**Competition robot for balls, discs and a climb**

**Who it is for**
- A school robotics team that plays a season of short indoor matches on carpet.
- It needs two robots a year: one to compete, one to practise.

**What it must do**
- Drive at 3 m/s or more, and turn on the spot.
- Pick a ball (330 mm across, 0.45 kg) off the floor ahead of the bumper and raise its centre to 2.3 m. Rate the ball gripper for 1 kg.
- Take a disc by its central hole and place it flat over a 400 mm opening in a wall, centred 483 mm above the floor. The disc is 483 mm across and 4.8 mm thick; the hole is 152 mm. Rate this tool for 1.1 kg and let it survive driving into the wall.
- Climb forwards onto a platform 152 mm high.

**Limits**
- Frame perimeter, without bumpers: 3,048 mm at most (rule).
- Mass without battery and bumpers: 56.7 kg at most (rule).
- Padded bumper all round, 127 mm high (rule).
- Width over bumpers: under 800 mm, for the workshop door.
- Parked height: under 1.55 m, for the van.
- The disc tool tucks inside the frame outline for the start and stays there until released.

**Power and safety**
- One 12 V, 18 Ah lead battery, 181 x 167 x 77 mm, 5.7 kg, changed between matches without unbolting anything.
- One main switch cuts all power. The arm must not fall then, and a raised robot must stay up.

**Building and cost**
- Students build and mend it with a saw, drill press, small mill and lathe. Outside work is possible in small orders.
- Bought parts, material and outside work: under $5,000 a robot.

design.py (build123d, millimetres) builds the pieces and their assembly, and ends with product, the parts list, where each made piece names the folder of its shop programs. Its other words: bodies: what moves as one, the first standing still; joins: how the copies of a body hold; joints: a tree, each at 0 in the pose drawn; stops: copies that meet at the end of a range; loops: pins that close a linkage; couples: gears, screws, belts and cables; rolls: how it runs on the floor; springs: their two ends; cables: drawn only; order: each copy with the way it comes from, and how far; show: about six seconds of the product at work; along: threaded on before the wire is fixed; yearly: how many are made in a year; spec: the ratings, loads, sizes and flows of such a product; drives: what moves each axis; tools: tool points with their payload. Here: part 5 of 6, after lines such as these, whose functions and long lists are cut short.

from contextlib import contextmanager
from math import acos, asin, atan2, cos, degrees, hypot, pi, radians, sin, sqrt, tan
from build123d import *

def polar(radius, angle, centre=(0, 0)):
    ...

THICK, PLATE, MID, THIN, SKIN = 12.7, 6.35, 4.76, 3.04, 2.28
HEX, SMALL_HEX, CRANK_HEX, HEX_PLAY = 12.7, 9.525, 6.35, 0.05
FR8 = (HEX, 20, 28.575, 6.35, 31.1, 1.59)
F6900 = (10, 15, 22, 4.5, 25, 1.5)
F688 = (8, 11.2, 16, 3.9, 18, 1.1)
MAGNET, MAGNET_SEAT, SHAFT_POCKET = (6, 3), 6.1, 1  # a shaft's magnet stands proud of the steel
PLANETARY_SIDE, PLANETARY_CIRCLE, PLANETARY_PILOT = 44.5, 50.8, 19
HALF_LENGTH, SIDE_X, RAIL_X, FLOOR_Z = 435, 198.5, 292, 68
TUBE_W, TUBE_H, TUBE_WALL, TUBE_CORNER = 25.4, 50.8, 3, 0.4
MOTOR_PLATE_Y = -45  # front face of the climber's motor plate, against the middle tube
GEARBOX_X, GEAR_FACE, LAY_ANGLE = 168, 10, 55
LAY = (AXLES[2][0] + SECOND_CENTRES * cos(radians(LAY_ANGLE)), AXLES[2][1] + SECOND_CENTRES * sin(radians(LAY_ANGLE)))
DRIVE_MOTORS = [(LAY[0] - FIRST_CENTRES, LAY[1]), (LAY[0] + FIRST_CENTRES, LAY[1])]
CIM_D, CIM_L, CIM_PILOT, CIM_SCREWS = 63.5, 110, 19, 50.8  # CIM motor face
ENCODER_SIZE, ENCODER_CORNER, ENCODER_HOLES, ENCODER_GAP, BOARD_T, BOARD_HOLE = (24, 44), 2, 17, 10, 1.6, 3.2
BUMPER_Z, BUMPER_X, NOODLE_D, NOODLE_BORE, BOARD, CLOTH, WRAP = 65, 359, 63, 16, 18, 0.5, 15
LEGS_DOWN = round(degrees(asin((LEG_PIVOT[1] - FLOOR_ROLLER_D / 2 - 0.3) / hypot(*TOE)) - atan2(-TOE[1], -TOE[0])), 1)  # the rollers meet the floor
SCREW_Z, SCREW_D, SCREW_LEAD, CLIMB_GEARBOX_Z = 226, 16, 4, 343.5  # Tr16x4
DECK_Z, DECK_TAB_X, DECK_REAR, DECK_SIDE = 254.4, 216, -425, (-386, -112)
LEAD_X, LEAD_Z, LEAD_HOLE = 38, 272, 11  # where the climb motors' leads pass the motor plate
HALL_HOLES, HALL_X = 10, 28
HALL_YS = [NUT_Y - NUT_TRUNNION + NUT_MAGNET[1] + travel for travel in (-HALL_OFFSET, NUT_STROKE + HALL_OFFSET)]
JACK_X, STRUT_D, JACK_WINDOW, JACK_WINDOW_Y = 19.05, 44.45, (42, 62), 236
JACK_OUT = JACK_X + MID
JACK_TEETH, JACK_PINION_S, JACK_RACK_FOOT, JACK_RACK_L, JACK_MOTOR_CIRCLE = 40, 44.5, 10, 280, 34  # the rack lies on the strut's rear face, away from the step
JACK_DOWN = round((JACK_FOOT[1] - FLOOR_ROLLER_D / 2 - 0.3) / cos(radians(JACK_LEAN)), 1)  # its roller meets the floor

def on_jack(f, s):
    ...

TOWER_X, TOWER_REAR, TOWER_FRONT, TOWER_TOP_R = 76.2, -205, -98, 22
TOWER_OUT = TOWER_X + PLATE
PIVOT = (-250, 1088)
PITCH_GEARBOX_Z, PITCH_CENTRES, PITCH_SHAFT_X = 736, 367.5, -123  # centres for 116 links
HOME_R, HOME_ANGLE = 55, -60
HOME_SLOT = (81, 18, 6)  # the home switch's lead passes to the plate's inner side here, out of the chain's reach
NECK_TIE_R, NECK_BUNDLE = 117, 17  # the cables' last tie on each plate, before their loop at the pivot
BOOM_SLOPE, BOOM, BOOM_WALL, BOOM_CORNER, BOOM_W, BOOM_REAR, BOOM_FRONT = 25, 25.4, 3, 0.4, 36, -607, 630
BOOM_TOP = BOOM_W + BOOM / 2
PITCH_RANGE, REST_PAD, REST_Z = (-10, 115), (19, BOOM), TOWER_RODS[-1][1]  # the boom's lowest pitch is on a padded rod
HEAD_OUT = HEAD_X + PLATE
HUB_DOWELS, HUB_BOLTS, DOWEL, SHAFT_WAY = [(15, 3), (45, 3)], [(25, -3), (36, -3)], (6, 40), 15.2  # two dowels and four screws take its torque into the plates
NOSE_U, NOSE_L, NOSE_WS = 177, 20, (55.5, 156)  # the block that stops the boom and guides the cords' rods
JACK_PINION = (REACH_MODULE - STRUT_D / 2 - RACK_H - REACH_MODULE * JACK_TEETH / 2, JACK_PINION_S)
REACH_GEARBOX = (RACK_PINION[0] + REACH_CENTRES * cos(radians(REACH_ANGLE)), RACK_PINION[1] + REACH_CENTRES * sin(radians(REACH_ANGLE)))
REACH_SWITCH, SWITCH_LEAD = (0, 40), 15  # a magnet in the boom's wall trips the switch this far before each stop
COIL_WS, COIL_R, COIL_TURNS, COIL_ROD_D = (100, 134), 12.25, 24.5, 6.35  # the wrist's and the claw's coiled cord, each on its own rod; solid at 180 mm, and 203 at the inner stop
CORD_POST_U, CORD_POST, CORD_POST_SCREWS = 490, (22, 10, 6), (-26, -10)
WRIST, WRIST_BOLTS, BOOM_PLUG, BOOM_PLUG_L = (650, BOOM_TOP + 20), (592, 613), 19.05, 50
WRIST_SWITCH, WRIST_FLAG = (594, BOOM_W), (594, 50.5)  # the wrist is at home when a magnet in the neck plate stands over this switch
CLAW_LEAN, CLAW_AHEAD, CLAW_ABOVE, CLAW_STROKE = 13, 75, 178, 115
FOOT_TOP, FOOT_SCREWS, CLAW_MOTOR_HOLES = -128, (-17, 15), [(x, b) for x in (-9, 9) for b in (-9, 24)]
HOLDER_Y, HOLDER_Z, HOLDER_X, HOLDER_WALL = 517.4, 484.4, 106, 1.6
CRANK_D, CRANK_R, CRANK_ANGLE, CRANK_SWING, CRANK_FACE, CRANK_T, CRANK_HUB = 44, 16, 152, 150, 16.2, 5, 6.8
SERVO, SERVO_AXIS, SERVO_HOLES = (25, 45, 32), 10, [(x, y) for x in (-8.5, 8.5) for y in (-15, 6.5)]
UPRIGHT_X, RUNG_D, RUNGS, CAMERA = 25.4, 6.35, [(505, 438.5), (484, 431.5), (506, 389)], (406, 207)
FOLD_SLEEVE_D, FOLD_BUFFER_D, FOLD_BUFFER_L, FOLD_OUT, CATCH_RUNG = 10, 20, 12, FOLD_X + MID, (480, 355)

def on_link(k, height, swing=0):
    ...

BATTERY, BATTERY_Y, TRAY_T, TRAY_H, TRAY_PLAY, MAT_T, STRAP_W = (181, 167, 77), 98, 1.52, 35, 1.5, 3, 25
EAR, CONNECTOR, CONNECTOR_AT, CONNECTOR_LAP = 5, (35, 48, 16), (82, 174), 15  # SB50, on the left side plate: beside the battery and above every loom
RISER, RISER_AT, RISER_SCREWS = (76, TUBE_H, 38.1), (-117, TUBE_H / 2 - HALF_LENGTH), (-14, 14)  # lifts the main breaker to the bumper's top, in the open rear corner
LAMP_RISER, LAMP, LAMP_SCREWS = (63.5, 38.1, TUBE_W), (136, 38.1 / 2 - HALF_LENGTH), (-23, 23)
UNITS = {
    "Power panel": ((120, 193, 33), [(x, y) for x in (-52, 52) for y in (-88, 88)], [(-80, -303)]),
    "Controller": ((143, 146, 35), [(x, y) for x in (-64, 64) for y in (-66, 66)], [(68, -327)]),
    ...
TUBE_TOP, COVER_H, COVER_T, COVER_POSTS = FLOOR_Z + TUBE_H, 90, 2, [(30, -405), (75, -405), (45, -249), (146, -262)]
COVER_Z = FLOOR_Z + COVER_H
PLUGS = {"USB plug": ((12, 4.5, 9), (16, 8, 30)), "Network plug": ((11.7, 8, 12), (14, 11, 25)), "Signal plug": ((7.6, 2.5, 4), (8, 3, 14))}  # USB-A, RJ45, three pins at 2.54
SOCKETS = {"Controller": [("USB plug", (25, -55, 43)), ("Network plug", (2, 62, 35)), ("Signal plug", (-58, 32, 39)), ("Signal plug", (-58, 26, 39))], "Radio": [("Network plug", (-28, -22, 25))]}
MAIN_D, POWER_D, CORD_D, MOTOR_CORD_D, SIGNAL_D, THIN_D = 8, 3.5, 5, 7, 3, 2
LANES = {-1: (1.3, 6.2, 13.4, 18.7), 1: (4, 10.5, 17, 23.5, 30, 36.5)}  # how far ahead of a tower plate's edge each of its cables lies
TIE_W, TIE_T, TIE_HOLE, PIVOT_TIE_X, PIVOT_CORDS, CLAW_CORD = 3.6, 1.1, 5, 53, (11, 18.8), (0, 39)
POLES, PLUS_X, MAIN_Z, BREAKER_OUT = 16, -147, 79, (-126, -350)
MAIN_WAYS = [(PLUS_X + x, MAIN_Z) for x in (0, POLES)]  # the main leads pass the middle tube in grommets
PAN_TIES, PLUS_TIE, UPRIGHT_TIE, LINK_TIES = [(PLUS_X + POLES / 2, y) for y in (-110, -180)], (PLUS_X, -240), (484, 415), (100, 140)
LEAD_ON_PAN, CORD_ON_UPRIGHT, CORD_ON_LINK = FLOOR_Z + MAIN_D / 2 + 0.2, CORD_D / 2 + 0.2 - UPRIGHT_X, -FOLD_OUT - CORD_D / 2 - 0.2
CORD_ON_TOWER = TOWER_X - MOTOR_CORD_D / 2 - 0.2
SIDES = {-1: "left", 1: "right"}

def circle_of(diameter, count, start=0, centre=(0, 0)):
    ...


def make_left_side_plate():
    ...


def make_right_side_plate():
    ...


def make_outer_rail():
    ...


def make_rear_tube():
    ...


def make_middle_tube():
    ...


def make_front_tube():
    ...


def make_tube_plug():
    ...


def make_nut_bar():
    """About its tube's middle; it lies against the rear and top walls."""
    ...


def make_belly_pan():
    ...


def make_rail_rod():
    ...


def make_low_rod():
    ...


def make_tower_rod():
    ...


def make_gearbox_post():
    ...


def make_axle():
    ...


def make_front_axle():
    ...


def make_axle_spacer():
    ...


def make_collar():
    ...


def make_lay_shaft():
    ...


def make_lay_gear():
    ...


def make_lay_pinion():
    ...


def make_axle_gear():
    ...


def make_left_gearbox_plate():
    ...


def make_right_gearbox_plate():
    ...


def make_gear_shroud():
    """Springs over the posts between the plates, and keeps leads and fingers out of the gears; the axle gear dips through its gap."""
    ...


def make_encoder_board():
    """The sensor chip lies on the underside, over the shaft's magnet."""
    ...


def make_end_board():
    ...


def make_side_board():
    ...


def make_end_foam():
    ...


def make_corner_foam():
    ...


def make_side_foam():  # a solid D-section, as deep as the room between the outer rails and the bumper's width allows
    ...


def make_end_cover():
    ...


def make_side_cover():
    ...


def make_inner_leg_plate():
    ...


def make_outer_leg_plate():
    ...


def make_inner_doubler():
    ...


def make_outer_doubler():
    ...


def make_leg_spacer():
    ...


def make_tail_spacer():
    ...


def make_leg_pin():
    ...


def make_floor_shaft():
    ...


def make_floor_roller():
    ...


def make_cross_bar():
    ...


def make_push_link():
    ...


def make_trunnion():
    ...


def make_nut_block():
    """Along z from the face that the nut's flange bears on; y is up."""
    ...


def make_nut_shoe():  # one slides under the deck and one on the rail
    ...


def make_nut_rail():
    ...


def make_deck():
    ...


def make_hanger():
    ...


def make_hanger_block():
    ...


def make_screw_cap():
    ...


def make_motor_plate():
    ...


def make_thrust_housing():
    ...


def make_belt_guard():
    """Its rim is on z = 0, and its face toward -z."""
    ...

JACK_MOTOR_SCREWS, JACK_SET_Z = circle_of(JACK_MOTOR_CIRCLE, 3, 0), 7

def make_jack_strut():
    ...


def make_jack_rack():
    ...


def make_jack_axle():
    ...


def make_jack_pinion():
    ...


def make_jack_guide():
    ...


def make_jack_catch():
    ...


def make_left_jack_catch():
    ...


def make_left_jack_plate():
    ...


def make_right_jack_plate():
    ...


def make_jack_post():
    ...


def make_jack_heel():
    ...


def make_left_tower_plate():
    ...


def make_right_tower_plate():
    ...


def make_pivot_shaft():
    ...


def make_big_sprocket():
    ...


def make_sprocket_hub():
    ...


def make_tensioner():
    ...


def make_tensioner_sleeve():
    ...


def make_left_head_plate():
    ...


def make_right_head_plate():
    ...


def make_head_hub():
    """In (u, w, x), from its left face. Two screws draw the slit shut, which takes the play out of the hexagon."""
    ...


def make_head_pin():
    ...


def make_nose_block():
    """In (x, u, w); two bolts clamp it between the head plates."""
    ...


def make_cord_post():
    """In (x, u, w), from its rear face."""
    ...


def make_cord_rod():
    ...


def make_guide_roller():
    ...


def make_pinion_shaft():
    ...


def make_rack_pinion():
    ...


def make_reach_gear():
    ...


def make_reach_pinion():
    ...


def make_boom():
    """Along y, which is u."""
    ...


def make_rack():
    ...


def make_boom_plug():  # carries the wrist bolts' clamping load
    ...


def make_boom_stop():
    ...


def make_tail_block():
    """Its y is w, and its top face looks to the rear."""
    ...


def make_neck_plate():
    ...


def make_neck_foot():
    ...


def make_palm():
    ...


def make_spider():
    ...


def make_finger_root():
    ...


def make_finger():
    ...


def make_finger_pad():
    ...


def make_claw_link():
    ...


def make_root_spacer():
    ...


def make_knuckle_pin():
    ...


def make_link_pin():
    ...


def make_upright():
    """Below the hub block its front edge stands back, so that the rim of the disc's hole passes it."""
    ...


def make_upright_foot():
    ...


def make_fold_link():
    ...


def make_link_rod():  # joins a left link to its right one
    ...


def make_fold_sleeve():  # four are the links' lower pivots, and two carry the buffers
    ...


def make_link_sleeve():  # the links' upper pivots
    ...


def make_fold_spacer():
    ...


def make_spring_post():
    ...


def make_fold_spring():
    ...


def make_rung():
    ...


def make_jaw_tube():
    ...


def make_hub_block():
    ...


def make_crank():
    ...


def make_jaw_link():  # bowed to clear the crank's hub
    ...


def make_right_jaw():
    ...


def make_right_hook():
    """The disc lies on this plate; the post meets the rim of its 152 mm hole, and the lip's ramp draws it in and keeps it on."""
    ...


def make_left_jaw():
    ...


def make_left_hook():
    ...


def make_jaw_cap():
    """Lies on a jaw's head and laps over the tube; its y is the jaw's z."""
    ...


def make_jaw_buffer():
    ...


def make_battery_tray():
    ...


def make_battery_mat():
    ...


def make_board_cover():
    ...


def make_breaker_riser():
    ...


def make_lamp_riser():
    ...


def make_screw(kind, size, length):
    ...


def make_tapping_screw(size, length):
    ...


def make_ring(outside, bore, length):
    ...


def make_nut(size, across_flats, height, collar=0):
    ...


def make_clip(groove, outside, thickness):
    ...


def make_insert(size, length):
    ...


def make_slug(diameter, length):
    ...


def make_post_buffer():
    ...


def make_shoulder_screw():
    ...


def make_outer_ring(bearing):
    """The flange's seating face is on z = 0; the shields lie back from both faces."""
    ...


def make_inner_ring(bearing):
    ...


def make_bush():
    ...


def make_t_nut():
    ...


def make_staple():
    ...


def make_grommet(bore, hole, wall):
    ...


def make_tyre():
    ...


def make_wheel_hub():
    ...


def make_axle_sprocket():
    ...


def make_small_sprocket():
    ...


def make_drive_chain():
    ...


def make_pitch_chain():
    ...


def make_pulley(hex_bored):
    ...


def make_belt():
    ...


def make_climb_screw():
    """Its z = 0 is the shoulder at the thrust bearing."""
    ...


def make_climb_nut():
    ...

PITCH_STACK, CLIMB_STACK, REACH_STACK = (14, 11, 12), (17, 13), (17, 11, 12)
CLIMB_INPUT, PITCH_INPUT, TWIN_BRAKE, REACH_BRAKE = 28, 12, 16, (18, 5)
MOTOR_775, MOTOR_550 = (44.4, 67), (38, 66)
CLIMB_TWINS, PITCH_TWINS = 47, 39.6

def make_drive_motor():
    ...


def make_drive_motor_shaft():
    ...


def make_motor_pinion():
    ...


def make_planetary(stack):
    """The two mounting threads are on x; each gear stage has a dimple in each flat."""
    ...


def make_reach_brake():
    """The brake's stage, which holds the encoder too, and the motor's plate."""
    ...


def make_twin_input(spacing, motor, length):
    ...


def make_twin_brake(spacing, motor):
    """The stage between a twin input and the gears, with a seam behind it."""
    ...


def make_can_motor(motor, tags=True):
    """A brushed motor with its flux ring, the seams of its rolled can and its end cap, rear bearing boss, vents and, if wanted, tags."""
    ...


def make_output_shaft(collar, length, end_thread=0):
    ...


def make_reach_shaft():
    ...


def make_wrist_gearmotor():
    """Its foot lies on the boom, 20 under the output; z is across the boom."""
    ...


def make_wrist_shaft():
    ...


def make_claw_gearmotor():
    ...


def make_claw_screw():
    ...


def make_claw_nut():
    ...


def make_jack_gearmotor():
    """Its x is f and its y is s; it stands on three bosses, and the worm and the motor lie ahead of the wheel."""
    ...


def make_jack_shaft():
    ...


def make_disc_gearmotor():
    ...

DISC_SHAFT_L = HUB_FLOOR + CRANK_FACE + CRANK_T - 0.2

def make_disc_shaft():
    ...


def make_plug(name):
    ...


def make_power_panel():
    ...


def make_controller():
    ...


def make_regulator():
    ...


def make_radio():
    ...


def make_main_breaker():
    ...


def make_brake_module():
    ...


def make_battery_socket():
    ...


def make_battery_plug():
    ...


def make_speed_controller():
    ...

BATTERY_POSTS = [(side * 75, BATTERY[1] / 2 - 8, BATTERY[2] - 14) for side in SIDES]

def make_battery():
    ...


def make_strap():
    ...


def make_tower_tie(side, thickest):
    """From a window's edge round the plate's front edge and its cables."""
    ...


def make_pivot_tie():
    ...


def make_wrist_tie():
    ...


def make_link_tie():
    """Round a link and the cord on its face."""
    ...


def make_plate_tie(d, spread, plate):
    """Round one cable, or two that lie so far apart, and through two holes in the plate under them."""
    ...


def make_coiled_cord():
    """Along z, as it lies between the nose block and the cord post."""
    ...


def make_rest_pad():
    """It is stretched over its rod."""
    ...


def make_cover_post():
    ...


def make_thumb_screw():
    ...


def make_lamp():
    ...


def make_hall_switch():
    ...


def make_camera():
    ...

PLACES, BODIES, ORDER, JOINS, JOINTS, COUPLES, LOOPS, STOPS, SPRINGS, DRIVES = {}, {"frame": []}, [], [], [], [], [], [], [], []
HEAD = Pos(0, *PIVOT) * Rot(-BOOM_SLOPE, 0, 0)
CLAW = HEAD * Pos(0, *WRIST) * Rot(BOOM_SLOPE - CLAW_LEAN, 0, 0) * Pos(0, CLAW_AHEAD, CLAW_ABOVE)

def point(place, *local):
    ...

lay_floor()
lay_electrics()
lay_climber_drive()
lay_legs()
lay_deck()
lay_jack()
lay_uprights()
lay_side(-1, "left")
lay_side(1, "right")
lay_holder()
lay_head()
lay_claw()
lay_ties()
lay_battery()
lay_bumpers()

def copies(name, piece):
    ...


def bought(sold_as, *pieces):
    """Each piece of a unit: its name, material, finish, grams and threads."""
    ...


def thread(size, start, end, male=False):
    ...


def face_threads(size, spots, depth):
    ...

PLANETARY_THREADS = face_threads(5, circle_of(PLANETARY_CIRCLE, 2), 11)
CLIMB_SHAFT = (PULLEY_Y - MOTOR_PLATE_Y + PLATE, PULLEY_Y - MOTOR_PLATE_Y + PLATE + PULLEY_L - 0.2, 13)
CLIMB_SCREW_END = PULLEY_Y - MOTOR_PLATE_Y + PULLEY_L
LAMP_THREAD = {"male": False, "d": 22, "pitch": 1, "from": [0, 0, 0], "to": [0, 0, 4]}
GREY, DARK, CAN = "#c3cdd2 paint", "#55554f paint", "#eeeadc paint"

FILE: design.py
bought("shoulder screw 5 x 3.6, M4", ("Shoulder screw", "steel", "steel", 3, thread(4, (0, 0, 0), (0, 0, -7.4), True)))
bought("rubber buffer 15 x 8 with M6 stud", ("Post buffer", "rubber", "black rubber", 6, thread(6, (0, 0, 0), (0, 0, -10), True)))
bought("NdFeB magnet 6 x 3, magnetised across", ("Shaft magnet", "steel", "steel", 0.6))
bought("cable tie 3.6 x 200", *[(name, "PA6", "white plastic", 0.8) for name in PLACES if name.endswith(" tie")])
bought("nylon spacer 3.2 x 6 x 10", ("Board spacer", "PA6", "white plastic", 0.2))
bought("flanged bronze bush 16 x 20 x 12", ("Leg bush", "sintered bronze", "bronze", 14))
bought("pronged T-nut M6 x 18", ("T-nut", "steel", "zinc steel", 5, thread(6, (0, 0, 1.2), (0, 0, -BOARD - CLOTH))))
bought("upholstery staple 10.6 x 8", ("Staple", "steel", "zinc steel", 0.1))
bought("rubber hose 13 x 19, cut to length", ("Rest pad", "rubber", "black rubber", 5))
bought("coiled cord, 2 x 1 mm2 and 4 x 0.25 mm2, 7 mm, coil 31.5 x 180 to 820", ("Coiled cord", "TPU", "black rubber", 135))
bought("rubber bush 10 x 20 x 12", ("Fold buffer", "rubber", "black rubber", 3))
bought("rubber grommet 8 x 11 x 3", ("Tube grommet", "rubber", "black rubber", 0.4))
bought("knurled thumb screw DIN 464 M3 x 8", ("Thumb screw", "steel", "zinc steel", 3, thread(3, (0, 0, 0), (0, 0, -8), True)))
bought("USB-A plug, moulded on its lead", ("USB plug", "plastic", "black plastic", 6))
bought("RJ45 plug with boot", ("Network plug", "plastic", "blue plastic", 3))
bought("keyed three-pin plug, 2.54 pitch", ("Signal plug", "plastic", "black plastic", 0.5))
bought("rubber grommet 8 x 11 x 6.4", ("Lead grommet", "rubber", "black rubber", 0.6))
bought("hex standoff M3 x 90, male and female", ("Cover post", "aluminium", "aluminium", 7, thread(3, (0, 0, 0), (0, 0, -THIN), True), thread(3, (0, 0, COVER_H), (0, 0, COVER_H - 9))))
bought("pneumatic wheel 8 x 2 in, 12.7 hex bore", ("Tyre", "rubber", "black rubber", 390), ("Wheel hub", "PA6", "#d8d8d8 plastic", 190))
bought("sprocket ANSI 35, 18 teeth, 12.7 hex bore", ("Axle sprocket", "aluminium", "dark grey paint", 32))
bought("sprocket ANSI 35, 15 teeth, 12.7 hex bore", ("Small sprocket", "aluminium", "dark grey paint", 28, thread(4, (0, 13, 8), (0, HEX / 2, 8))))
bought("roller chain ANSI 35, 82 links", ("Drive chain", "steel", "blackened steel", 255))
bought("roller chain ANSI 35, 116 links", ("Pitch chain", "steel", "blackened steel", 360))
bought("pulley HTD 5M, 24 teeth, 12.7 hex bore", ("Gearbox pulley", "aluminium", "aluminium", 48))
bought("pulley HTD 5M, 24 teeth, 10 mm D bore", ("Screw pulley", "aluminium", "aluminium", 52))
bought("toothed belt HTD 355-5M-15", ("Climb belt", "rubber", "black rubber", 21))
bought("lead screw Tr16x4 with machined ends and bronze flange nut",
       ("Climb screw", "steel", "steel", 490, thread(10, (0, 0, CLIMB_SCREW_END - 2), (0, 0, CLIMB_SCREW_END + 13), True)), ("Climb nut", "bronze", "bronze", 90))
bought("CIM brushed DC motor 12 V 337 W", ("Drive motor", "steel", "black paint", 1225, *face_threads(5, circle_of(CIM_SCREWS, 2), 9)), ("Drive motor shaft", "steel", "steel", 50))
bought("motor pinion, module 1.25, 12 teeth, 8 mm keyed bore", ("Motor pinion", "steel", "steel", 12))
bought("planetary gearmotor 10:1 with spring-applied brake 0.32 N m, encoder and two 775 motors 12 V 347 W", ("Climb gearbox", "aluminium", GREY, 190, *PLANETARY_THREADS),
       ("Climb brake", "steel", DARK, 240), ("Climb twin input", "aluminium", DARK, 170),
       ("Climb motor", "steel", CAN, 365), ("Climb gearbox shaft", "steel", "blackened steel", 70, thread(6, (0, 0, CLIMB_SHAFT[1]), (0, 0, CLIMB_SHAFT[1] - CLIMB_SHAFT[2]))))
bought("planetary gearmotor 100:1 with spring-applied brake 0.32 N m and two 550 motors 12 V 250 W", ("Pitch gearbox", "aluminium", GREY, 270, *PLANETARY_THREADS),
       ("Pitch brake", "steel", DARK, 190), ("Pitch twin input", "aluminium", DARK, 90), ("Pitch motor", "steel", CAN, 220), ("Pitch gearbox shaft", "steel", "blackened steel", 80))
bought("planetary gearmotor 9:1 with spring-applied brake 0.15 N m, encoder and 775 motor 12 V 347 W", ("Reach gearbox", "aluminium", GREY, 250, *PLANETARY_THREADS),
       ("Reach brake", "steel", "#d8dcc8 paint", 170), ("Reach motor", "steel", CAN, 365), ("Reach shaft", "steel", "steel", 50))
bought("DC motor 12 V 40 W with worm gearbox 179:1 and Hall counter",
       ("Wrist gearmotor", "steel", GREY, 370, *[thread(6, (u - WRIST[0], BOOM_TOP - WRIST[1], 0), (u - WRIST[0], BOOM_TOP - WRIST[1] + 12, 0)) for u in WRIST_BOLTS]),
       ("Wrist shaft", "steel", "steel", 50))
bought("DC motor 12 V 35 W with worm gearbox 20:1, encoder, lead screw Tr8x8 and nut", ("Claw gearmotor", "steel", GREY, 210, *face_threads(3, CLAW_MOTOR_HOLES, 9)),
       ("Claw screw", "steel", "steel", 60), ("Claw nut", "brass", "brass", 14))
bought("DC motor 12 V 40 W with face-mounted worm gearbox 179:1 and Hall counter", ("Jack gearmotor", "steel", GREY, 370, *face_threads(4, JACK_MOTOR_SCREWS, 9)),
       ("Jack shaft", "steel", "steel", 55))
bought("servo 12 V 25 W, 45 x 25 x 32, with gearbox 345:1, encoder and CAN driver", ("Disc gearmotor", "aluminium", DARK, 70, *face_threads(3, SERVO_HOLES, 9)),
       ("Disc shaft", "steel", "steel", 14, thread(4, (0, 0, DISC_SHAFT_L), (0, 0, DISC_SHAFT_L - 10))))
bought("sealed lead-acid battery 12 V 18 Ah", ("Battery", "ABS", "dark grey plastic", 5700))
bought("webbing strap 25 mm with cam buckle", ("Battery strap", "fabric", "black fabric", 35))
bought("main breaker switch 12 V 120 A", ("Main breaker", "plastic", "black plastic", 120))
bought("two-pole battery connector SB50, mated pair", ("Battery socket", "PC", "red plastic", 30), ("Battery plug", "PC", "red plastic", 30))
bought("power distribution panel 12 V with 16 breakers", ("Power panel", "plastic", "dark grey plastic", 600))
bought("robot controller roboRIO with gyro, 12 V 5 W", ("Controller", "plastic", "light grey plastic", 345))
bought("CAN solenoid driver module 12 V, 0.5 A an output", ("Brake module", "plastic", "black plastic", 62))
bought("voltage regulator module 12 V 2 A", ("Regulator", "plastic", "black plastic", 50))
bought("wifi radio 12 V 6 W", ("Radio", "plastic", "white plastic", 160))
bought("CAN motor speed controller 12 V 60 A", ("Speed controller", "aluminium", "black paint", 90))
bought("signal lamp 12 V 1 W, 22 mm panel mount", ("Signal lamp", "PC", "orange plastic", 36, {**LAMP_THREAD, "male": True, "to": [0, 0, -12]}))
bought("ring nut M22x1", ("Lamp nut", "PA6", "black plastic", 1, LAMP_THREAD))
bought("Hall limit switch 5 V, 2 mT", ("Hall switch", "plastic", "black plastic", 3))
bought("USB camera 5 V", ("Camera", "plastic", "black plastic", 45, *[thread(4, (side * JACK_X, 0, 0), (side * (JACK_X - 9), 0, 0)) for side in SIDES]))


# ================================================================ cables
TAGGED = {"Climb motor": MOTOR_775, "Pitch motor": MOTOR_550}
ON_PAN, OVER_TUBE, RISER_Y, UNDER_COVER, SOCKET_Z = FLOOR_Z + 3.2, TUBE_TOP + 3.2, MOTOR_PLATE_Y - 14, COVER_Z - 7, FLOOR_Z + 39
PANEL_FRONT, TERMINAL_Z, DRIVER_TOP, DRIVER_X, EDGE_X, DROP_Y = -206.5, FLOOR_Z + 22.6, FLOOR_Z + 19.6, 128, TOWER_X + PLATE / 2, -199
PAST_TUBE, AISLE_X = MOTOR_PLATE_Y + TUBE_W + 10, 112  # the cables keep outside this until they are past the battery, which lifts straight out
LOOP_WAY = sum(PITCH_RANGE) / 2  # the loops come in to the pivot's ties from the middle of their swing
DRIVER_YS = [y for x, y in UNITS["Speed controller"][2] if x > 0]
CABLES = []


def run(d, corners, body="frame", place=Location()):
    """Straight lengths on one body, joined by bends of three diameters."""
    spots = [(place * Pos(*corner)).position for corner in corners]
    ways = [(b - a).normalized() for a, b in zip(spots, spots[1:])]
    marks = [(spots[0], ways[0])]
    for spot, come, go in zip(spots[1:], ways, ways[1:]):
        cut = 3.1 * d * tan(radians(come.get_angle(go)) / 2)
        marks += [(spot - come * cut, come), (spot + go * cut, go)]
    return [[body, [round(v, 2) for v in spot], [round(v, 4) for v in way]] for spot, way in [*marks, (spots[-1], ways[-1])]]


def cable(d, colour, *runs):
    CABLES.append({"d": d, "finish": f"{colour} rubber", "through": [mark for marks in runs for mark in marks]})


def beside(d, pole, corners):
    """The red lead (pole 1) and the black lead (pole -1) of a pair lie on both sides of its line."""
    return [tuple(v + 0.36 * d * pole for v in corner) for corner in corners]


def pair(d, corners):
    for pole, colour in ((1, "red"), (-1, "black")):
        line = beside(d, pole, corners)
        for end, inward in ((0, 1), (-1, -2)):  # both leads end on the terminal's face
            line[end] = tuple(a if a != b else c for a, b, c in zip(corners[end], corners[inward], line[end]))
        cable(d, colour, run(d, line))


def motor_tag(piece, k, pole, back):
    radius, length = TAGGED[piece][0] / 2 - 5.5, TAGGED[piece][1]
    return tuple(point(PLACES[piece][k], pole * radius, 0, -length - 8 - back))


def from_driver(side, k, z, pole=0):
    x, y = side * (DRIVER_X + 14), DRIVER_YS[k] + 3 * pole
    return [(x, y, TERMINAL_Z), (x, y, z + 1.3 * pole)]


def up_tower(side, k, top):
    """From the drivers up the motor plate, back over the deck and up a tower plate's front edge, each cable outside the last."""
    lane, low, high = LANES[side][k], 160 + 7 * k, LEAD_Z + 7.5 * k
    x, y, rise = side * EDGE_X, TOWER_FRONT + lane, MOTOR_PLATE_Y + 19.5 - 2.5 * side + lane
    return [(side * AISLE_X, rise, low), (side * 44, rise, low), (side * 44, rise, high), (x, y, high), (x, y, top)]


def on_neck(r, offset):
    """So far from the pivot along a tower plate's neck, and so far across the bundle there."""
    return polar(offset, HOME_ANGLE + 90, polar(r, HOME_ANGLE, PIVOT))


def to_neck(side, k, offset, lane=CORD_ON_TOWER):
    """On beside the plate, between its rods and the boom's rest, and through the neck's tie."""
    *way, (x, y, z) = up_tower(side, k, 830)
    return [*way, (x, y, z), (side * lane, y, z + 20), (side * lane, y, 935 + offset), (side * lane, *on_neck(NECK_TIE_R + 30, offset)), (side * lane, *on_neck(NECK_TIE_R - 12, offset))]


def service_loop(x, reach, width, last, aside):
    """From the neck's tie it bows up ahead of the pivot, and comes back toward the shaft. It hangs free, and its slack serves the whole pitch."""
    return [(x, *polar(across, LOOP_WAY - 90, polar(r, LOOP_WAY, PIVOT))) for r, across in ((reach, aside + width), (reach, aside), (last, aside))]


def from_brake_module(side, way):
    """Across the pan ahead of the middle tube, and onto a way up the tower."""
    x, y = UNITS["Brake module"][2][0]
    z = FLOOR_Z + 36 + 2 * side
    return [(x - 12 + 4 * side, y - 18, FLOOR_Z + 22), (x - 12 + 4 * side, y - 18, z), (*way[1][:2], z), *way[2:]]


def reach_socket(ahead, drop=0):
    """Under the reach gearmotor's brake stage."""
    return (HEAD_OUT + sum(REACH_STACK) + REACH_BRAKE[0] / 2, REACH_GEARBOX[0] + ahead, REACH_GEARBOX[1] - PLANETARY_SIDE / 2 - drop)


def to_reach_gearmotor(radius, ahead):
    """From the right tie on the pivot shaft to a socket; both turn with the head."""
    u, w = polar(radius, BOOM_SLOPE)
    return run(SIGNAL_D, [(PIVOT_TIE_X, u, w), (reach_socket(0)[0], u, w), reach_socket(ahead, 16), reach_socket(ahead)], "head", HEAD)


def plug_top(unit, k):
    (x, y), (plug, mouth) = UNITS[unit][2][0], SOCKETS[unit][k]
    return (x + mouth[0], y + mouth[1], FLOOR_Z + mouth[2] + PLUGS[plug][1][2])


def into_plug(unit, k, z=UNDER_COVER):
    top = plug_top(unit, k)
    return [(*top[:2], z), top]


def wire_supply():
    """The battery's own leads lie above every loom, so it lifts out with its plug. The fixed leads lie tied on the pan's left side, 20 mm under the cross bar's path."""
    breaker, stud_z, low = RISER_AT[1] + UNITS["Main breaker"][0][1] / 2, TUBE_TOP + RISER[2] + 11, LEAD_ON_PAN
    x, socket = CONNECTOR[2] / 2 - SIDE_X, CONNECTOR_AT[0] - CONNECTOR[1] / 2
    plug, post_y, post_z = socket + 2 * CONNECTOR[1] - CONNECTOR_LAP, BATTERY_Y + BATTERY_POSTS[0][1], FLOOR_Z + TRAY_T + MAT_T + BATTERY_POSTS[0][2] + 1.5
    tails = [[(PLUS_X, PLUS_TIE[1] - 15, low), (PLUS_X, -345, stud_z), (PLUS_X, breaker, stud_z)], [(PLUS_X + POLES, PANEL_FRONT, low)]]
    for k, (colour, (post_x, _, _), (way_x, _), tail) in enumerate(zip(("red", "black"), BATTERY_POSTS, MAIN_WAYS, tails)):
        z, drop = CONNECTOR_AT[1] + POLES * (k - 0.5), socket - 26 - 14 * k
        cable(MAIN_D, colour, run(MAIN_D, [(post_x, post_y, post_z), (post_x, post_y, z), (x, post_y, z), (x, plug, z)]))
        cable(MAIN_D, colour, run(MAIN_D, [(x, socket, z), (x, drop, z), (way_x, drop, MAIN_Z), (way_x, RISER_Y, MAIN_Z), (way_x, RISER_Y - 30, low), *tail]))
    cable(MAIN_D, "red", run(MAIN_D, [(BREAKER_OUT[0], breaker, stud_z), (*BREAKER_OUT, stud_z), (*BREAKER_OUT, FLOOR_Z + 33)]))
    x, y = UNITS["Brake module"][2][0]
    z = FLOOR_Z + 12
    cable(CORD_D, "black", run(CORD_D, [(-24, PANEL_FRONT, z), (-24, -165, z), (x + 12, -150, z), (x + 12, RISER_Y, z), (x + 12, RISER_Y, OVER_TUBE), (x + 12, y - 18, OVER_TUBE),
                                         (x + 12, y - 18, FLOOR_Z + 22)]))
    for side in SIDES:
        for k, y in enumerate(DRIVER_YS):
            lane, row, z = side * (82 - 5.6 * k), side * (DRIVER_X - 14), OVER_TUBE + 6 * k
            start = [(lane, PANEL_FRONT, ON_PAN)]
            if side > 0:
                start = [(-23 - 4.8 * k, PANEL_FRONT, ON_PAN), (-23 - 4.8 * k, -173 + 5.6 * k, ON_PAN), (lane, -173 + 5.6 * k, ON_PAN)]
            pair(POWER_D, [*start, (lane, RISER_Y, ON_PAN), (lane, RISER_Y, z), (lane, PAST_TUBE, z), (row, PAST_TUBE + 22, z), (row, y, z), (row, y, TERMINAL_Z)])
    pair(THIN_D, [(-20, -300, FLOOR_Z + 15), (-3.5, -300, FLOOR_Z + 15)])
    pair(THIN_D, [(-20, -228, FLOOR_Z + 10), (-9, -228, FLOOR_Z + 10)])
    pair(THIN_D, [(30, -200, FLOOR_Z + 21), (30, -200, 104), (70, -200, 104), (70, -200, FLOOR_Z + 25)])
    x, z = LAMP[0] - LAMP_RISER[0] / 2 - 12, TUBE_TOP + 10
    pair(THIN_D, [(x, -396.5, FLOOR_Z + 35), (x, -396.5, z), (x, LAMP[1], z), (LAMP[0] - 11, LAMP[1], z)])


def wire_motors():
    for side in SIDES:
        for k, (y, z) in enumerate(DRIVE_MOTORS):
            top = z + CIM_D / 2 - 0.5
            pair(POWER_D, [*from_driver(side, 4 + k, top + 14), (side * 68, y, top + 14), (side * 68, y, top)])
    _, motor_y, motor_z = point(HEAD, 0, *REACH_GEARBOX)
    for pole, colour in ((1, "red"), (-1, "black")):
        for k, (side, driver) in enumerate(((-1, 2), (1, 3))):
            tag, behind = motor_tag("Climb motor", k, pole, 0), motor_tag("Climb motor", k, pole, 20 - 7 * k)
            x, y = side * LEAD_X, MOTOR_PLATE_Y + 14
            way = beside(POWER_D, pole, [(side * AISLE_X, y, 188), (x, y, 188), (x, y, LEAD_Z), (x, MOTOR_PLATE_Y - 102, LEAD_Z)])
            cable(POWER_D, colour, run(POWER_D, [*from_driver(side, driver, 188, pole), *way, (*behind[:2], LEAD_Z + pole), behind, tag]))
        for k in range(2):
            tag, behind = motor_tag("Pitch motor", k, pole, 0), motor_tag("Pitch motor", k, pole, 11)
            way = beside(POWER_D, pole, up_tower(1, k, tag[2] - 40))
            cable(POWER_D, colour, run(POWER_D, [*from_driver(1, k, 160 + 7 * k, pole), *way, (behind[0], way[-1][1], tag[2]), behind, tag]))
        x, ahead = HEAD_OUT + sum(REACH_STACK) + sum(REACH_BRAKE) + 56 + 2.5 * pole, motor_y + 30
        y = PIVOT[0] + PIVOT_CORDS[0]
        way = beside(POWER_D, pole, [(PIVOT_TIE_X, y, PIVOT[1]), (66, y, PIVOT[1]), (66, ahead, PIVOT[1] + 12), (66, ahead, motor_z)])
        cable(POWER_D, colour, run(POWER_D, [*from_driver(1, 2, 174, pole), *beside(POWER_D, pole, [*to_neck(1, 2, 2.5), *service_loop(38, 54, 26, 28, 3)])]),
              run(POWER_D, [*way, (x, ahead, motor_z + 2 * pole), (x, ahead, motor_z + 50), (x, motor_y, motor_z + 50), (x, motor_y, motor_z + MOTOR_775[0] / 2 - 1)], "head"))
    jack_y, jack_z = on_jack(JACK_PINION[0] + 17, JACK_PINION_S + 65)
    cable(MOTOR_CORD_D, "black", run(MOTOR_CORD_D, [*from_driver(-1, 3, 114), (-96, 196, 114), (-82, jack_y, jack_z), (-JACK_OUT - 28.5, jack_y, jack_z)]))
    # The disc servo's cord leaves behind the plane that the disc seats on, and runs back between the uprights
    x, z, servo, out = CORD_ON_UPRIGHT, UPRIGHT_TIE[1], (-8, HOLDER_Y + 4), CORD_ON_LINK - 6
    cable(CORD_D, "black", run(CORD_D, [(-120, PANEL_FRONT, ON_PAN), (-120, RISER_Y, ON_PAN), (-120, RISER_Y, OVER_TUBE + 1), (-120, PAST_TUBE, OVER_TUBE + 1), (-120, PAST_TUBE, 91),
                                         (-100, 25, 91), (-100, 250, 91), (-90, 275, 82), (out, 398, 82), (out, 398, 180)]),
          run(CORD_D, [(CORD_ON_LINK, *on_link(0, height)) for height in (LINK_TIES[0] - 10, LINK_TIES[1] + 10)], "front links"),
          run(CORD_D, [(out, 440, 388), (x, 456, 398), (x, 470, z), (x, 498, z), (*servo, z), (*servo, HOLDER_Z + SERVO_AXIS - SERVO[1])], "holder"))


def wire_boom():
    """Each cord passes the nose block above its rod, runs on as a coil for the boom's stroke, and leaves it through the cord post."""
    d, nose, tie_w = MOTOR_CORD_D, NOSE_U + NOSE_L / 2, WRIST[1] + CLAW_CORD[1]
    (wrist_in, claw_in), (wrist_w, claw_w) = [[w + way * COIL_R for w in COIL_WS] for way in (1, -1)]
    for k, (top, last) in enumerate(((wrist_in + 12, [(0, 145, wrist_in), (0, nose, wrist_in)]), (claw_in, [(0, nose, claw_in)]))):
        u, w = polar(PIVOT_CORDS[1 - k], BOOM_SLOPE)
        way = to_neck(-1, k + 1, LANES[-1][k + 1] - LANES[-1][0])
        cable(d, "black", run(d, [*from_driver(-1, k, way[0][2]), *way, *service_loop(-CORD_ON_TOWER, 62 + 7.5 * k, 38 + 15 * k, 34 - 5 * k, 14 - 7.5 * k)]),
              run(d, [(2.5 - PIVOT_TIE_X, u, w), (-28.7, u, w), (-28.7, u, top), (0, u + 70, top), *last], "head", HEAD))
    cable(d, "black", run(d, [(0, CORD_POST_U, wrist_w), (0, WRIST[0] - 140, wrist_w)], "boom", HEAD))
    bow = [(0, 578, tie_w), (0, 603, tie_w + 52), (0, 640, tie_w + 52)]  # 65 mm of slack, which the wrist takes up as it tips over
    cable(d, "black", run(d, [(0, CORD_POST_U, claw_w), (0, 515, claw_w), (0, 545, tie_w), *bow], "boom", HEAD),
          run(d, [(0, -40, -135), (0, -35, -157), (0, -14, -157)], "claw", CLAW))
    x, (u, w), motor_w = -BOOM / 2 - 2.5, WRIST_SWITCH, WRIST[1] + 17
    cable(THIN_D, "grey", run(THIN_D, [(x, u - HALL_HOLES - 5, w), (x, 565, w), (-24, 545, 60), (-24, 530, motor_w), (-14, 530, motor_w)], "boom", HEAD))


def wire_brakes():
    socket, ahead = [tuple(point(PLACES["Pitch brake"][0], *polar(r, 45), -TWIN_BRAKE / 2)) for r in ((PITCH_TWINS + MOTOR_550[0] - 1) / 2, 70)]
    cable(SIGNAL_D, "black", run(SIGNAL_D, [*from_brake_module(-1, up_tower(-1, 3, 655)), ahead, socket]))
    cable(SIGNAL_D, "black", run(SIGNAL_D, [*from_brake_module(1, to_neck(1, 5, 13)), *service_loop(36, 60, 34, 32, -2.5)]), to_reach_gearmotor(PIVOT_CORDS[1] - 3.3, -7))
    # The climb brake's cord passes over the other looms, and up between the motor plate's edge and the deck's
    (x, y), (flank, middle, high) = UNITS["Brake module"][2][0], point(PLACES["Climb brake"][0], *polar(30, 135), -TWIN_BRAKE / 2)
    edge = (53, MOTOR_PLATE_Y - 11)
    cable(SIGNAL_D, "black", run(SIGNAL_D, [(x, y - 18, FLOOR_Z + 22), (x, y - 18, 204), (*edge, 204), (*edge, high), (edge[0], middle, high), (flank, middle, high)]))


def wire_signals():
    forward = lambda x, z: [(x, -172, z), (x - 18, -172, FLOOR_Z + 2), (x - 18, RISER_Y, FLOOR_Z + 2), (x - 18, RISER_Y, OVER_TUBE)]
    for side in SIDES:  # CAN, from driver to driver
        for y, next_y in zip(DRIVER_YS, DRIVER_YS[1:]):
            cable(THIN_D, "yellow", run(THIN_D, [(side * DRIVER_X, y + 8, DRIVER_TOP), (side * DRIVER_X, y + 8, DRIVER_TOP + 9), (side * DRIVER_X, next_y - 8, DRIVER_TOP + 9),
                                                 (side * DRIVER_X, next_y - 8, DRIVER_TOP)]))
        board, last = GEARBOX_X - PLATE - ENCODER_GAP - BOARD_T, DRIVER_YS[-1]
        cable(SIGNAL_D, "grey", run(SIGNAL_D, [(side * board, *LAY), (side * (board - 14), *LAY), (side * (board - 14), LAY[0], 98), (side * DRIVER_X, last, 100), (side * DRIVER_X, last, DRIVER_TOP)]))
    first, last = DRIVER_YS[0] - 8, DRIVER_YS[-1] + 8
    cable(THIN_D, "yellow", run(THIN_D, [(126, -295, SOCKET_Z), (126, -295, OVER_TUBE), *forward(122, OVER_TUBE), (104, PAST_TUBE - 4, OVER_TUBE), (104, PAST_TUBE - 4, 96), (DRIVER_X, first, 96),
                                         (DRIVER_X, first, DRIVER_TOP)]))
    half = [(DRIVER_X, last, DRIVER_TOP), (DRIVER_X, last, 96), (DRIVER_X, 250, 96), (DRIVER_X, 250, FLOOR_Z + 1.2), (85, 250, FLOOR_Z + 1.2), (60, 192, FLOOR_Z + 1.2)]
    cable(THIN_D, "yellow", run(THIN_D, [*half, *[(-x, y, z) for x, y, z in reversed(half)]]))
    cable(THIN_D, "yellow", run(THIN_D, [(10, -360, SOCKET_Z), (10, -360, OVER_TUBE), (-35, -360, OVER_TUBE), (-35, -360, FLOOR_Z + 33)]))
    cable(SIGNAL_D, "black", run(SIGNAL_D, [*reversed(into_plug("Controller", 0)), *forward(117, UNDER_COVER), (99, PAST_TUBE - 4, OVER_TUBE), (99, PAST_TUBE - 4, 96), (99, 245, 96), (99, 262, 76),
                                             (40, 320, 76), (40, 345, 110), (10, 360, 110), (10, 400, 150), (10, 400, CAMERA[1] - 14)]))
    cable(SIGNAL_D, "blue", run(SIGNAL_D, [*reversed(into_plug("Controller", 1, UNDER_COVER - 10)), *into_plug("Radio", 0, UNDER_COVER - 10)]))
    under = DECK_Z - 2.5
    for k, y in enumerate(HALL_YS):
        x = 48 - 4 * k
        way = [(x, y, under), (x, DROP_Y, under)] if y < DROP_Y - 30 else [(x, y, under)]
        cable(SIGNAL_D, "grey", run(SIGNAL_D, [(HALL_X + 6, y, under), *way, (x, DROP_Y, 132 + 4 * k), (26, -262, 132 + 4 * k), *into_plug("Controller", 2 + k, 132 + 4 * k)]))
    port = lambda side, k, z: [(side * DRIVER_X, DRIVER_YS[k], DRIVER_TOP), (side * DRIVER_X, DRIVER_YS[k], z)]
    y, z = MOTOR_PLATE_Y - PLATE - CLIMB_STACK[0] / 2, CLIMB_GEARBOX_Z
    cable(THIN_D, "grey", run(THIN_D, [*port(-1, 2, 196), (-AISLE_X, MOTOR_PLATE_Y + 6, 196), (-66, MOTOR_PLATE_Y + 6, 196), (-66, MOTOR_PLATE_Y + 6, 250),
                                       (-52, MOTOR_PLATE_Y - 2, 262), (-52, MOTOR_PLATE_Y - 2, z - 14), (-52, y, z), (-PLANETARY_SIDE / 2, y, z)]))
    plug, lane = TOWER_OUT + ENCODER_GAP + BOARD_T, TOWER_OUT + 3
    cable(SIGNAL_D, "grey", run(SIGNAL_D, [*port(1, 0, 198), *to_neck(1, 4, 7, lane), (plug + 10, PIVOT[0] + 40, PIVOT[1]), (plug + 10, *PIVOT), (plug, *PIVOT)]))
    # The home switch's lead goes through the plate at once, and down its inner side: the plate lies between it and the chain
    inside, switch, (slot, length, _) = TOWER_X - 1.3, -TOWER_OUT - 2.5, HOME_SLOT
    cable(THIN_D, "grey", run(THIN_D, [*port(-1, 0, 160), *to_neck(-1, 0, 0, inside)[:-1], (-inside, *on_neck(slot + length / 3, 0)), (switch, *on_neck(slot - length / 3, 0)),
                                       (switch, *on_neck(HOME_R + HALL_HOLES + 5, 0))]))
    cable(SIGNAL_D, "grey", run(SIGNAL_D, [*port(1, 2, 181), *to_neck(1, 3, 8.5), *service_loop(40, 60, 32, 35, -2.5)]), to_reach_gearmotor(PIVOT_CORDS[1], 0))
    x, (u, w) = HEAD_OUT + 2.5, REACH_SWITCH
    cable(THIN_D, "grey", run(THIN_D, [(x, u + HALL_HOLES + 5, w), (x, *reach_socket(-14, 12)[1:]), reach_socket(-14, 12), reach_socket(-14)], "head", HEAD))


wire_supply()
wire_motors()
wire_boom()
wire_brakes()
wire_signals()

POSE, SHOW = {"pitch": 0, "reach": 0, "wrist": 0, "claw": 0, "crank": 0, "jack": 0, "climb": 0}, []

for seconds, move in [
    (0.6, {"roll": 300}), (0.4, {"crank": CRANK_SWING}), (0.6, {"roll": 0}), (0.7, {"crank": 0, "reach": 490}), (0.9, {"pitch": -8, "wrist": -125, "claw": CLAW_STROKE}),
    (0.3, {"claw": 83}), (1, {"pitch": 85}), (0.3, {"claw": CLAW_STROKE}), (1, {"pitch": 0, "reach": 0, "wrist": 0, "claw": 0}),
    (0.5, {"jack": JACK_DOWN}), (0.4, {"climb": LEGS_DOWN}),
]:
    POSE = {**POSE, **move}
    SHOW.append({"move": POSE, "seconds": seconds})

if __name__ == "__main__":
    assembly = Compound(children=[
        *copies("Belly pan", make_belly_pan()),  # Belly pan
        *copies("Rear tube", make_rear_tube()),  # Rear tube
        *copies("Tube plug", make_tube_plug()),  # Tube plug
        *copies("Middle tube", make_middle_tube()),  # Middle tube
        *copies("Nut bar", make_nut_bar()),  # Nut bar
        *copies("Front tube", make_front_tube()),  # Front tube
        *copies("Tube grommet", make_grommet(MAIN_D, LEAD_HOLE, TUBE_WALL)),  # Tube grommet
        *copies("Jack heel", make_jack_heel()),  # Jack heel
        *copies("Tapping screw 4.8x9.5", make_tapping_screw(4.8, 9.5)),  # Tapping screw 4.8x9.5
        *copies("Power panel", make_power_panel()),  # Power panel
        *copies("Controller", make_controller()),  # Controller
        *copies("Regulator", make_regulator()),  # Regulator
        *copies("Radio", make_radio()),  # Radio
        *copies("Main breaker", make_main_breaker()),  # Main breaker
        *copies("Breaker riser", make_breaker_riser()),  # Breaker riser
        *copies("Brake module", make_brake_module()),  # Brake module
        *copies("Battery socket", make_battery_socket()),  # Battery socket
        *copies("Speed controller", make_speed_controller()),  # Speed controller
        *copies("Battery tray", make_battery_tray()),  # Battery tray
        *copies("Battery mat", make_battery_mat()),  # Battery mat
        *copies("Cover post", make_cover_post()),  # Cover post
        *copies("Board cover", make_board_cover()),  # Board cover
        *copies("Thumb screw", make_thumb_screw()),  # Thumb screw
        *copies("USB plug", make_plug("USB plug")),  # USB plug
        *copies("Network plug", make_plug("Network plug")),  # Network plug
        *copies("Signal plug", make_plug("Signal plug")),  # Signal plug
        *copies("Lamp riser", make_lamp_riser()),  # Lamp riser
        *copies("Signal lamp", make_lamp()),  # Signal lamp
        *copies("Lamp nut", make_ring(28, 22, 4)),  # Lamp nut
        *copies("Motor plate", make_motor_plate()),  # Motor plate
        *copies("Lead grommet", make_grommet(8, LEAD_HOLE, PLATE)),  # Lead grommet
        *copies("Climb motor", make_can_motor(MOTOR_775)),  # Climb motor
        *copies("Climb gearbox", make_planetary(CLIMB_STACK)),  # Climb gearbox
        *copies("Climb gearbox shaft", make_output_shaft(*CLIMB_SHAFT)),  # Climb gearbox shaft
        *copies("Climb brake", make_twin_brake(CLIMB_TWINS, MOTOR_775)),  # Climb brake
        *copies("Climb twin input", make_twin_input(CLIMB_TWINS, MOTOR_775, CLIMB_INPUT)),  # Climb twin input
        *copies("Nut rail", make_nut_rail()),  # Nut rail
        *copies("Thrust housing", make_thrust_housing()),  # Thrust housing
        *copies("Thrust outer ring", make_ring(32, 18.8, 10)),  # Thrust outer ring
        *copies("Thrust inner ring", make_ring(18.4, 12, 10)),  # Thrust inner ring
        *copies("Nut block", make_nut_block()),  # Nut block
        *copies("Magnet", make_slug(*MAGNET)),  # Magnet
        *copies("Nut shoe", make_nut_shoe()),  # Nut shoe
        *copies("Climb screw", make_climb_screw()),  # Climb screw
        *copies("Climb nut", make_climb_nut()),  # Climb nut
        *copies("Screw pulley", make_pulley(False)),  # Screw pulley
        *copies("Lock nut M10", make_nut(10, 16, 8.4, 3)),  # Lock nut M10
        *copies("Gearbox pulley", make_pulley(True)),  # Gearbox pulley
        *copies("Large washer", make_ring(18, 6.4, 1.6)),  # Large washer
        *copies("Climb belt", make_belt()),  # Climb belt
        *copies("Cross bar", make_cross_bar()),  # Cross bar
        *copies("Push link", make_push_link()),  # Push link
        *copies("Trunnion", make_trunnion()),  # Trunnion
        *copies("Washer M8", make_ring(16, 8.4, 1.6)),  # Washer M8
        *copies("Floor shaft", make_floor_shaft()),  # Floor shaft
        *copies("Inner doubler", make_inner_doubler()),  # Inner doubler
        *copies("Inner leg plate", make_inner_leg_plate()),  # Inner leg plate
        *copies("Leg bush", make_bush()),  # Leg bush
        *copies("Tail spacer", make_tail_spacer()),  # Tail spacer
        *copies("Floor roller", make_floor_roller()),  # Floor roller
        *copies("Leg spacer", make_leg_spacer()),  # Leg spacer
        *copies("Outer doubler", make_outer_doubler()),  # Outer doubler
        *copies("Outer leg plate", make_outer_leg_plate()),  # Outer leg plate
        *copies("Leg pin", make_leg_pin()),  # Leg pin
        *copies("Deck", make_deck()),  # Deck
        *copies("Hanger block", make_hanger_block()),  # Hanger block
        *copies("Hanger", make_hanger()),  # Hanger
        *copies("F6900 outer ring", make_outer_ring(F6900)),  # F6900 outer ring
        *copies("F6900 inner ring", make_inner_ring(F6900)),  # F6900 inner ring
        *copies("Screw cap", make_screw_cap()),  # Screw cap
        *copies("Hall switch", make_hall_switch()),  # Hall switch
        *copies("Belt guard", make_belt_guard()),  # Belt guard
        *copies("Tapping screw 2.9x16", make_tapping_screw(2.9, 16)),  # Tapping screw 2.9x16
        *copies("Left tower plate", make_left_tower_plate()),  # Left tower plate
        *copies("FR8 outer ring", make_outer_ring(FR8)),  # FR8 outer ring
        *copies("FR8 inner ring", make_inner_ring(FR8)),  # FR8 inner ring
        *copies("Pitch motor", make_can_motor(MOTOR_550)),  # Pitch motor
        *copies("Pitch gearbox", make_planetary(PITCH_STACK)),  # Pitch gearbox
        *copies("Pitch gearbox shaft", make_output_shaft(2.5, -TOWER_X - PITCH_SHAFT_X)),  # Pitch gearbox shaft
        *copies("Pitch brake", make_twin_brake(PITCH_TWINS, MOTOR_550)),  # Pitch brake
        *copies("Pitch twin input", make_twin_input(PITCH_TWINS, MOTOR_550, PITCH_INPUT)),  # Pitch twin input
        *copies("Tower rod", make_tower_rod()),  # Tower rod
        *copies("Rest pad", make_rest_pad()),  # Rest pad
        *copies("Right tower plate", make_right_tower_plate()),  # Right tower plate
        *copies("Low rod", make_low_rod()),  # Low rod
        *copies("Left side plate", make_left_side_plate()),  # Left side plate
        *copies("Rail rod", make_rail_rod()),  # Rail rod
        *copies("Gearbox post", make_gearbox_post()),  # Gearbox post
        *copies("Leg stop", make_gearbox_post()),  # Leg stop
        *copies("Front axle", make_front_axle()),  # Front axle
        *copies("Axle gear", make_axle_gear()),  # Axle gear
        *copies("Lay shaft", make_lay_shaft()),  # Lay shaft
        *copies("Shaft magnet", make_slug(*MAGNET)),  # Shaft magnet
        *copies("Lay pinion", make_lay_pinion()),  # Lay pinion
        *copies("Lay gear", make_lay_gear()),  # Lay gear
        *copies("Gear shroud", make_gear_shroud()),  # Gear shroud
        *copies("Left gearbox plate", make_left_gearbox_plate()),  # Left gearbox plate
        *copies("Drive motor", make_drive_motor()),  # Drive motor
        *copies("Drive motor shaft", make_drive_motor_shaft()),  # Drive motor shaft
        *copies("Motor pinion", make_motor_pinion()),  # Motor pinion
        *copies("Board spacer", make_ring(6, 3.2, ENCODER_GAP)),  # Board spacer
        *copies("Encoder board", make_encoder_board()),  # Encoder board
        *copies("Axle", make_axle()),  # Axle
        *copies("Axle spacer", make_axle_spacer()),  # Axle spacer
        *copies("Axle sprocket", make_axle_sprocket()),  # Axle sprocket
        *copies("Collar", make_collar()),  # Collar
        *copies("Drive chain", make_drive_chain()),  # Drive chain
        *copies("Wheel hub", make_wheel_hub()),  # Wheel hub
        *copies("Tyre", make_tyre()),  # Tyre
        *copies("Outer rail", make_outer_rail()),  # Outer rail
        *copies("Right side plate", make_right_side_plate()),  # Right side plate
        *copies("Right gearbox plate", make_right_gearbox_plate()),  # Right gearbox plate
        *copies("Upright foot", make_upright_foot()),  # Upright foot
        *copies("Left jack plate", make_left_jack_plate()),  # Left jack plate
        *copies("Right jack plate", make_right_jack_plate()),  # Right jack plate
        *copies("Jack gearmotor", make_jack_gearmotor()),  # Jack gearmotor
        *copies("Jack shaft", make_jack_shaft()),  # Jack shaft
        *copies("Jack pinion", make_jack_pinion()),  # Jack pinion
        *copies("Jack strut", make_jack_strut()),  # Jack strut
        *copies("Jack rack", make_jack_rack()),  # Jack rack
        *copies("Jack catch", make_jack_catch()),  # Jack catch
        *copies("Left jack catch", make_left_jack_catch()),  # Left jack catch
        *copies("Jack guide", make_jack_guide()),  # Jack guide
        *copies("Jack axle", make_jack_axle()),  # Jack axle
        *copies("Jack post", make_jack_post()),  # Jack post
        *copies("Fold sleeve", make_fold_sleeve()),  # Fold sleeve
        *copies("Fold link", make_fold_link()),  # Fold link
        *copies("Link rod", make_link_rod()),  # Link rod
        *copies("Link sleeve", make_link_sleeve()),  # Link sleeve
        *copies("Fold spacer", make_fold_spacer()),  # Fold spacer
        *copies("Fold buffer", make_ring(FOLD_BUFFER_D, FOLD_SLEEVE_D, FOLD_BUFFER_L)),  # Fold buffer
        *copies("Spring post", make_spring_post()),  # Spring post
        *copies("Fold spring", make_fold_spring()),  # Fold spring
        *copies("Upright", make_upright()),  # Upright
        *copies("Rung", make_rung()),  # Rung
        *copies("Orange rung", make_rung()),  # Orange rung
        *copies("Camera", make_camera()),  # Camera
        *copies("Jaw tube", make_jaw_tube()),  # Jaw tube
        *copies("Crank", make_crank()),  # Crank
        *copies("Jaw link", make_jaw_link()),  # Jaw link
        *copies("Shoulder screw", make_shoulder_screw()),  # Shoulder screw
        *copies("Thin nut M4", make_nut(4, 7, 2.2)),  # Thin nut M4
        *copies("Hub block", make_hub_block()),  # Hub block
        *copies("Disc gearmotor", make_disc_gearmotor()),  # Disc gearmotor
        *copies("Disc shaft", make_disc_shaft()),  # Disc shaft
        *copies("Washer M4", make_ring(9, 4.3, 0.8)),  # Washer M4
        *copies("Left jaw", make_left_jaw()),  # Left jaw
        *copies("Insert M4", make_insert(4, 6)),  # Insert M4
        *copies("Left hook", make_left_hook()),  # Left hook
        *copies("Insert M3", make_insert(3, 4)),  # Insert M3
        *copies("Jaw cap", make_jaw_cap()),  # Jaw cap
        *copies("Tapping screw 2.9x9.5", make_tapping_screw(2.9, 9.5)),  # Tapping screw 2.9x9.5
        *copies("Jaw buffer", make_jaw_buffer()),  # Jaw buffer
        *copies("Tapping screw 2.9x6.5", make_tapping_screw(2.9, 6.5)),  # Tapping screw 2.9x6.5
        *copies("Right jaw", make_right_jaw()),  # Right jaw
        *copies("Right hook", make_right_hook()),  # Right hook
        *copies("Right head plate", make_right_head_plate()),  # Right head plate
        *copies("F688 outer ring", make_outer_ring(F688)),  # F688 outer ring
        *copies("F688 inner ring", make_inner_ring(F688)),  # F688 inner ring
        *copies("Reach gearbox", make_planetary(REACH_STACK)),  # Reach gearbox
        *copies("Reach shaft", make_reach_shaft()),  # Reach shaft
        *copies("Reach brake", make_reach_brake()),  # Reach brake
        *copies("Reach motor", make_can_motor(MOTOR_775, tags=False)),  # Reach motor
        *copies("Head pin", make_head_pin()),  # Head pin
        *copies("Guide roller", make_guide_roller()),  # Guide roller
        *copies("Nose block", make_nose_block()),  # Nose block
        *copies("Head hub", make_head_hub()),  # Head hub
        *copies("Hub dowel", make_slug(*DOWEL)),  # Hub dowel
        *copies("Boom", make_boom()),  # Boom
        *copies("Rack", make_rack()),  # Rack
        *copies("Boom stop", make_boom_stop()),  # Boom stop
        *copies("Cord post", make_cord_post()),  # Cord post
        *copies("Cord rod", make_cord_rod()),  # Cord rod
        *copies("Coiled cord", make_coiled_cord()),  # Coiled cord
        *copies("Pinion shaft", make_pinion_shaft()),  # Pinion shaft
        *copies("Rack pinion", make_rack_pinion()),  # Rack pinion
        *copies("Left head plate", make_left_head_plate()),  # Left head plate
        *copies("Reach gear", make_reach_gear()),  # Reach gear
        *copies("Reach pinion", make_reach_pinion()),  # Reach pinion
        *copies("Tail block", make_tail_block()),  # Tail block
        *copies("Stop post", make_rail_rod()),  # Stop post
        *copies("Post buffer", make_post_buffer()),  # Post buffer
        *copies("Pivot shaft", make_pivot_shaft()),  # Pivot shaft
        *copies("Sprocket hub", make_sprocket_hub()),  # Sprocket hub
        *copies("Big sprocket", make_big_sprocket()),  # Big sprocket
        *copies("Pivot clip", make_clip(8, 16, 1)),  # Pivot clip
        *copies("Small sprocket", make_small_sprocket()),  # Small sprocket
        *copies("Pitch chain", make_pitch_chain()),  # Pitch chain
        *copies("Tensioner", make_tensioner()),  # Tensioner
        *copies("Tensioner sleeve", make_tensioner_sleeve()),  # Tensioner sleeve
        *copies("Lock nut M6", make_nut(6, 10, 5.2, 1.8)),  # Lock nut M6
        *copies("Boom plug", make_boom_plug()),  # Boom plug
        *copies("Wrist gearmotor", make_wrist_gearmotor()),  # Wrist gearmotor
        *copies("Wrist shaft", make_wrist_shaft()),  # Wrist shaft
        *copies("Neck plate", make_neck_plate()),  # Neck plate
        *copies("Neck foot", make_neck_foot()),  # Neck foot
        *copies("Claw gearmotor", make_claw_gearmotor()),  # Claw gearmotor
        *copies("Claw screw", make_claw_screw()),  # Claw screw
        *copies("Spider", make_spider()),  # Spider
        *copies("Claw nut", make_claw_nut()),  # Claw nut
        *copies("Palm", make_palm()),  # Palm
        *copies("Finger root", make_finger_root()),  # Finger root
        *copies("Finger", make_finger()),  # Finger
        *copies("Finger pad", make_finger_pad()),  # Finger pad
        *copies("Root spacer", make_root_spacer()),  # Root spacer
        *copies("Lock nut M4", make_nut(4, 7, 3.2, 1.8)),  # Lock nut M4
        *copies("Knuckle pin", make_knuckle_pin()),  # Knuckle pin
        *copies("Pin clip", make_clip(4, 9, 0.7)),  # Pin clip
        *copies("Claw link", make_claw_link()),  # Claw link
        *copies("Link pin", make_link_pin()),  # Link pin
        *copies("Left tower tie", make_tower_tie(-1, MOTOR_CORD_D)),  # Left tower tie
        *copies("Right tower tie", make_tower_tie(1, POWER_D)),  # Right tower tie
        *copies("Pivot tie", make_pivot_tie()),  # Pivot tie
        *copies("Wrist tie", make_wrist_tie()),  # Wrist tie
        *copies("Pan tie", make_plate_tie(MAIN_D, POLES, THIN)),  # Pan tie
        *copies("Lead tie", make_plate_tie(MAIN_D, 0, THIN)),  # Lead tie
        *copies("Neck tie", make_plate_tie(MOTOR_CORD_D, NECK_BUNDLE - MOTOR_CORD_D, PLATE)),  # Neck tie
        *copies("Link tie", make_link_tie()),  # Link tie
        *copies("Upright tie", make_plate_tie(CORD_D, 0, MID)),  # Upright tie
        *copies("Battery", make_battery()),  # Battery
        *copies("Battery strap", make_strap()),  # Battery strap
        *copies("Battery plug", make_battery_plug()),  # Battery plug
        *copies("Side board", make_side_board()),  # Side board
        *copies("T-nut", make_t_nut()),  # T-nut
        *copies("Side foam", make_side_foam()),  # Side foam
        *copies("Side cover", make_side_cover()),  # Side cover
        *copies("Staple", make_staple()),  # Staple
        *copies("End board", make_end_board()),  # End board
        *copies("End foam", make_end_foam()),  # End foam
        *copies("Corner foam", make_corner_foam()),  # Corner foam
        *copies("End cover", make_end_cover()),  # End cover
        *copies("Button screw M3x5", make_screw("Button screw", 3, 5)),  # Button screw M3x5
        *copies("Button screw M3x12", make_screw("Button screw", 3, 12)),  # Button screw M3x12
        *copies("Button screw M3x16", make_screw("Button screw", 3, 16)),  # Button screw M3x16
        *copies("Button screw M3x30", make_screw("Button screw", 3, 30)),  # Button screw M3x30
        *copies("Button screw M4x8", make_screw("Button screw", 4, 8)),  # Button screw M4x8
        *copies("Button screw M4x10", make_screw("Button screw", 4, 10)),  # Button screw M4x10
        *copies("Button screw M4x12", make_screw("Button screw", 4, 12)),  # Button screw M4x12
        *copies("Button screw M4x16", make_screw("Button screw", 4, 16)),  # Button screw M4x16
        *copies("Button screw M4x20", make_screw("Button screw", 4, 20)),  # Button screw M4x20
        *copies("Button screw M4x30", make_screw("Button screw", 4, 30)),  # Button screw M4x30
        *copies("Button screw M5x10", make_screw("Button screw", 5, 10)),  # Button screw M5x10
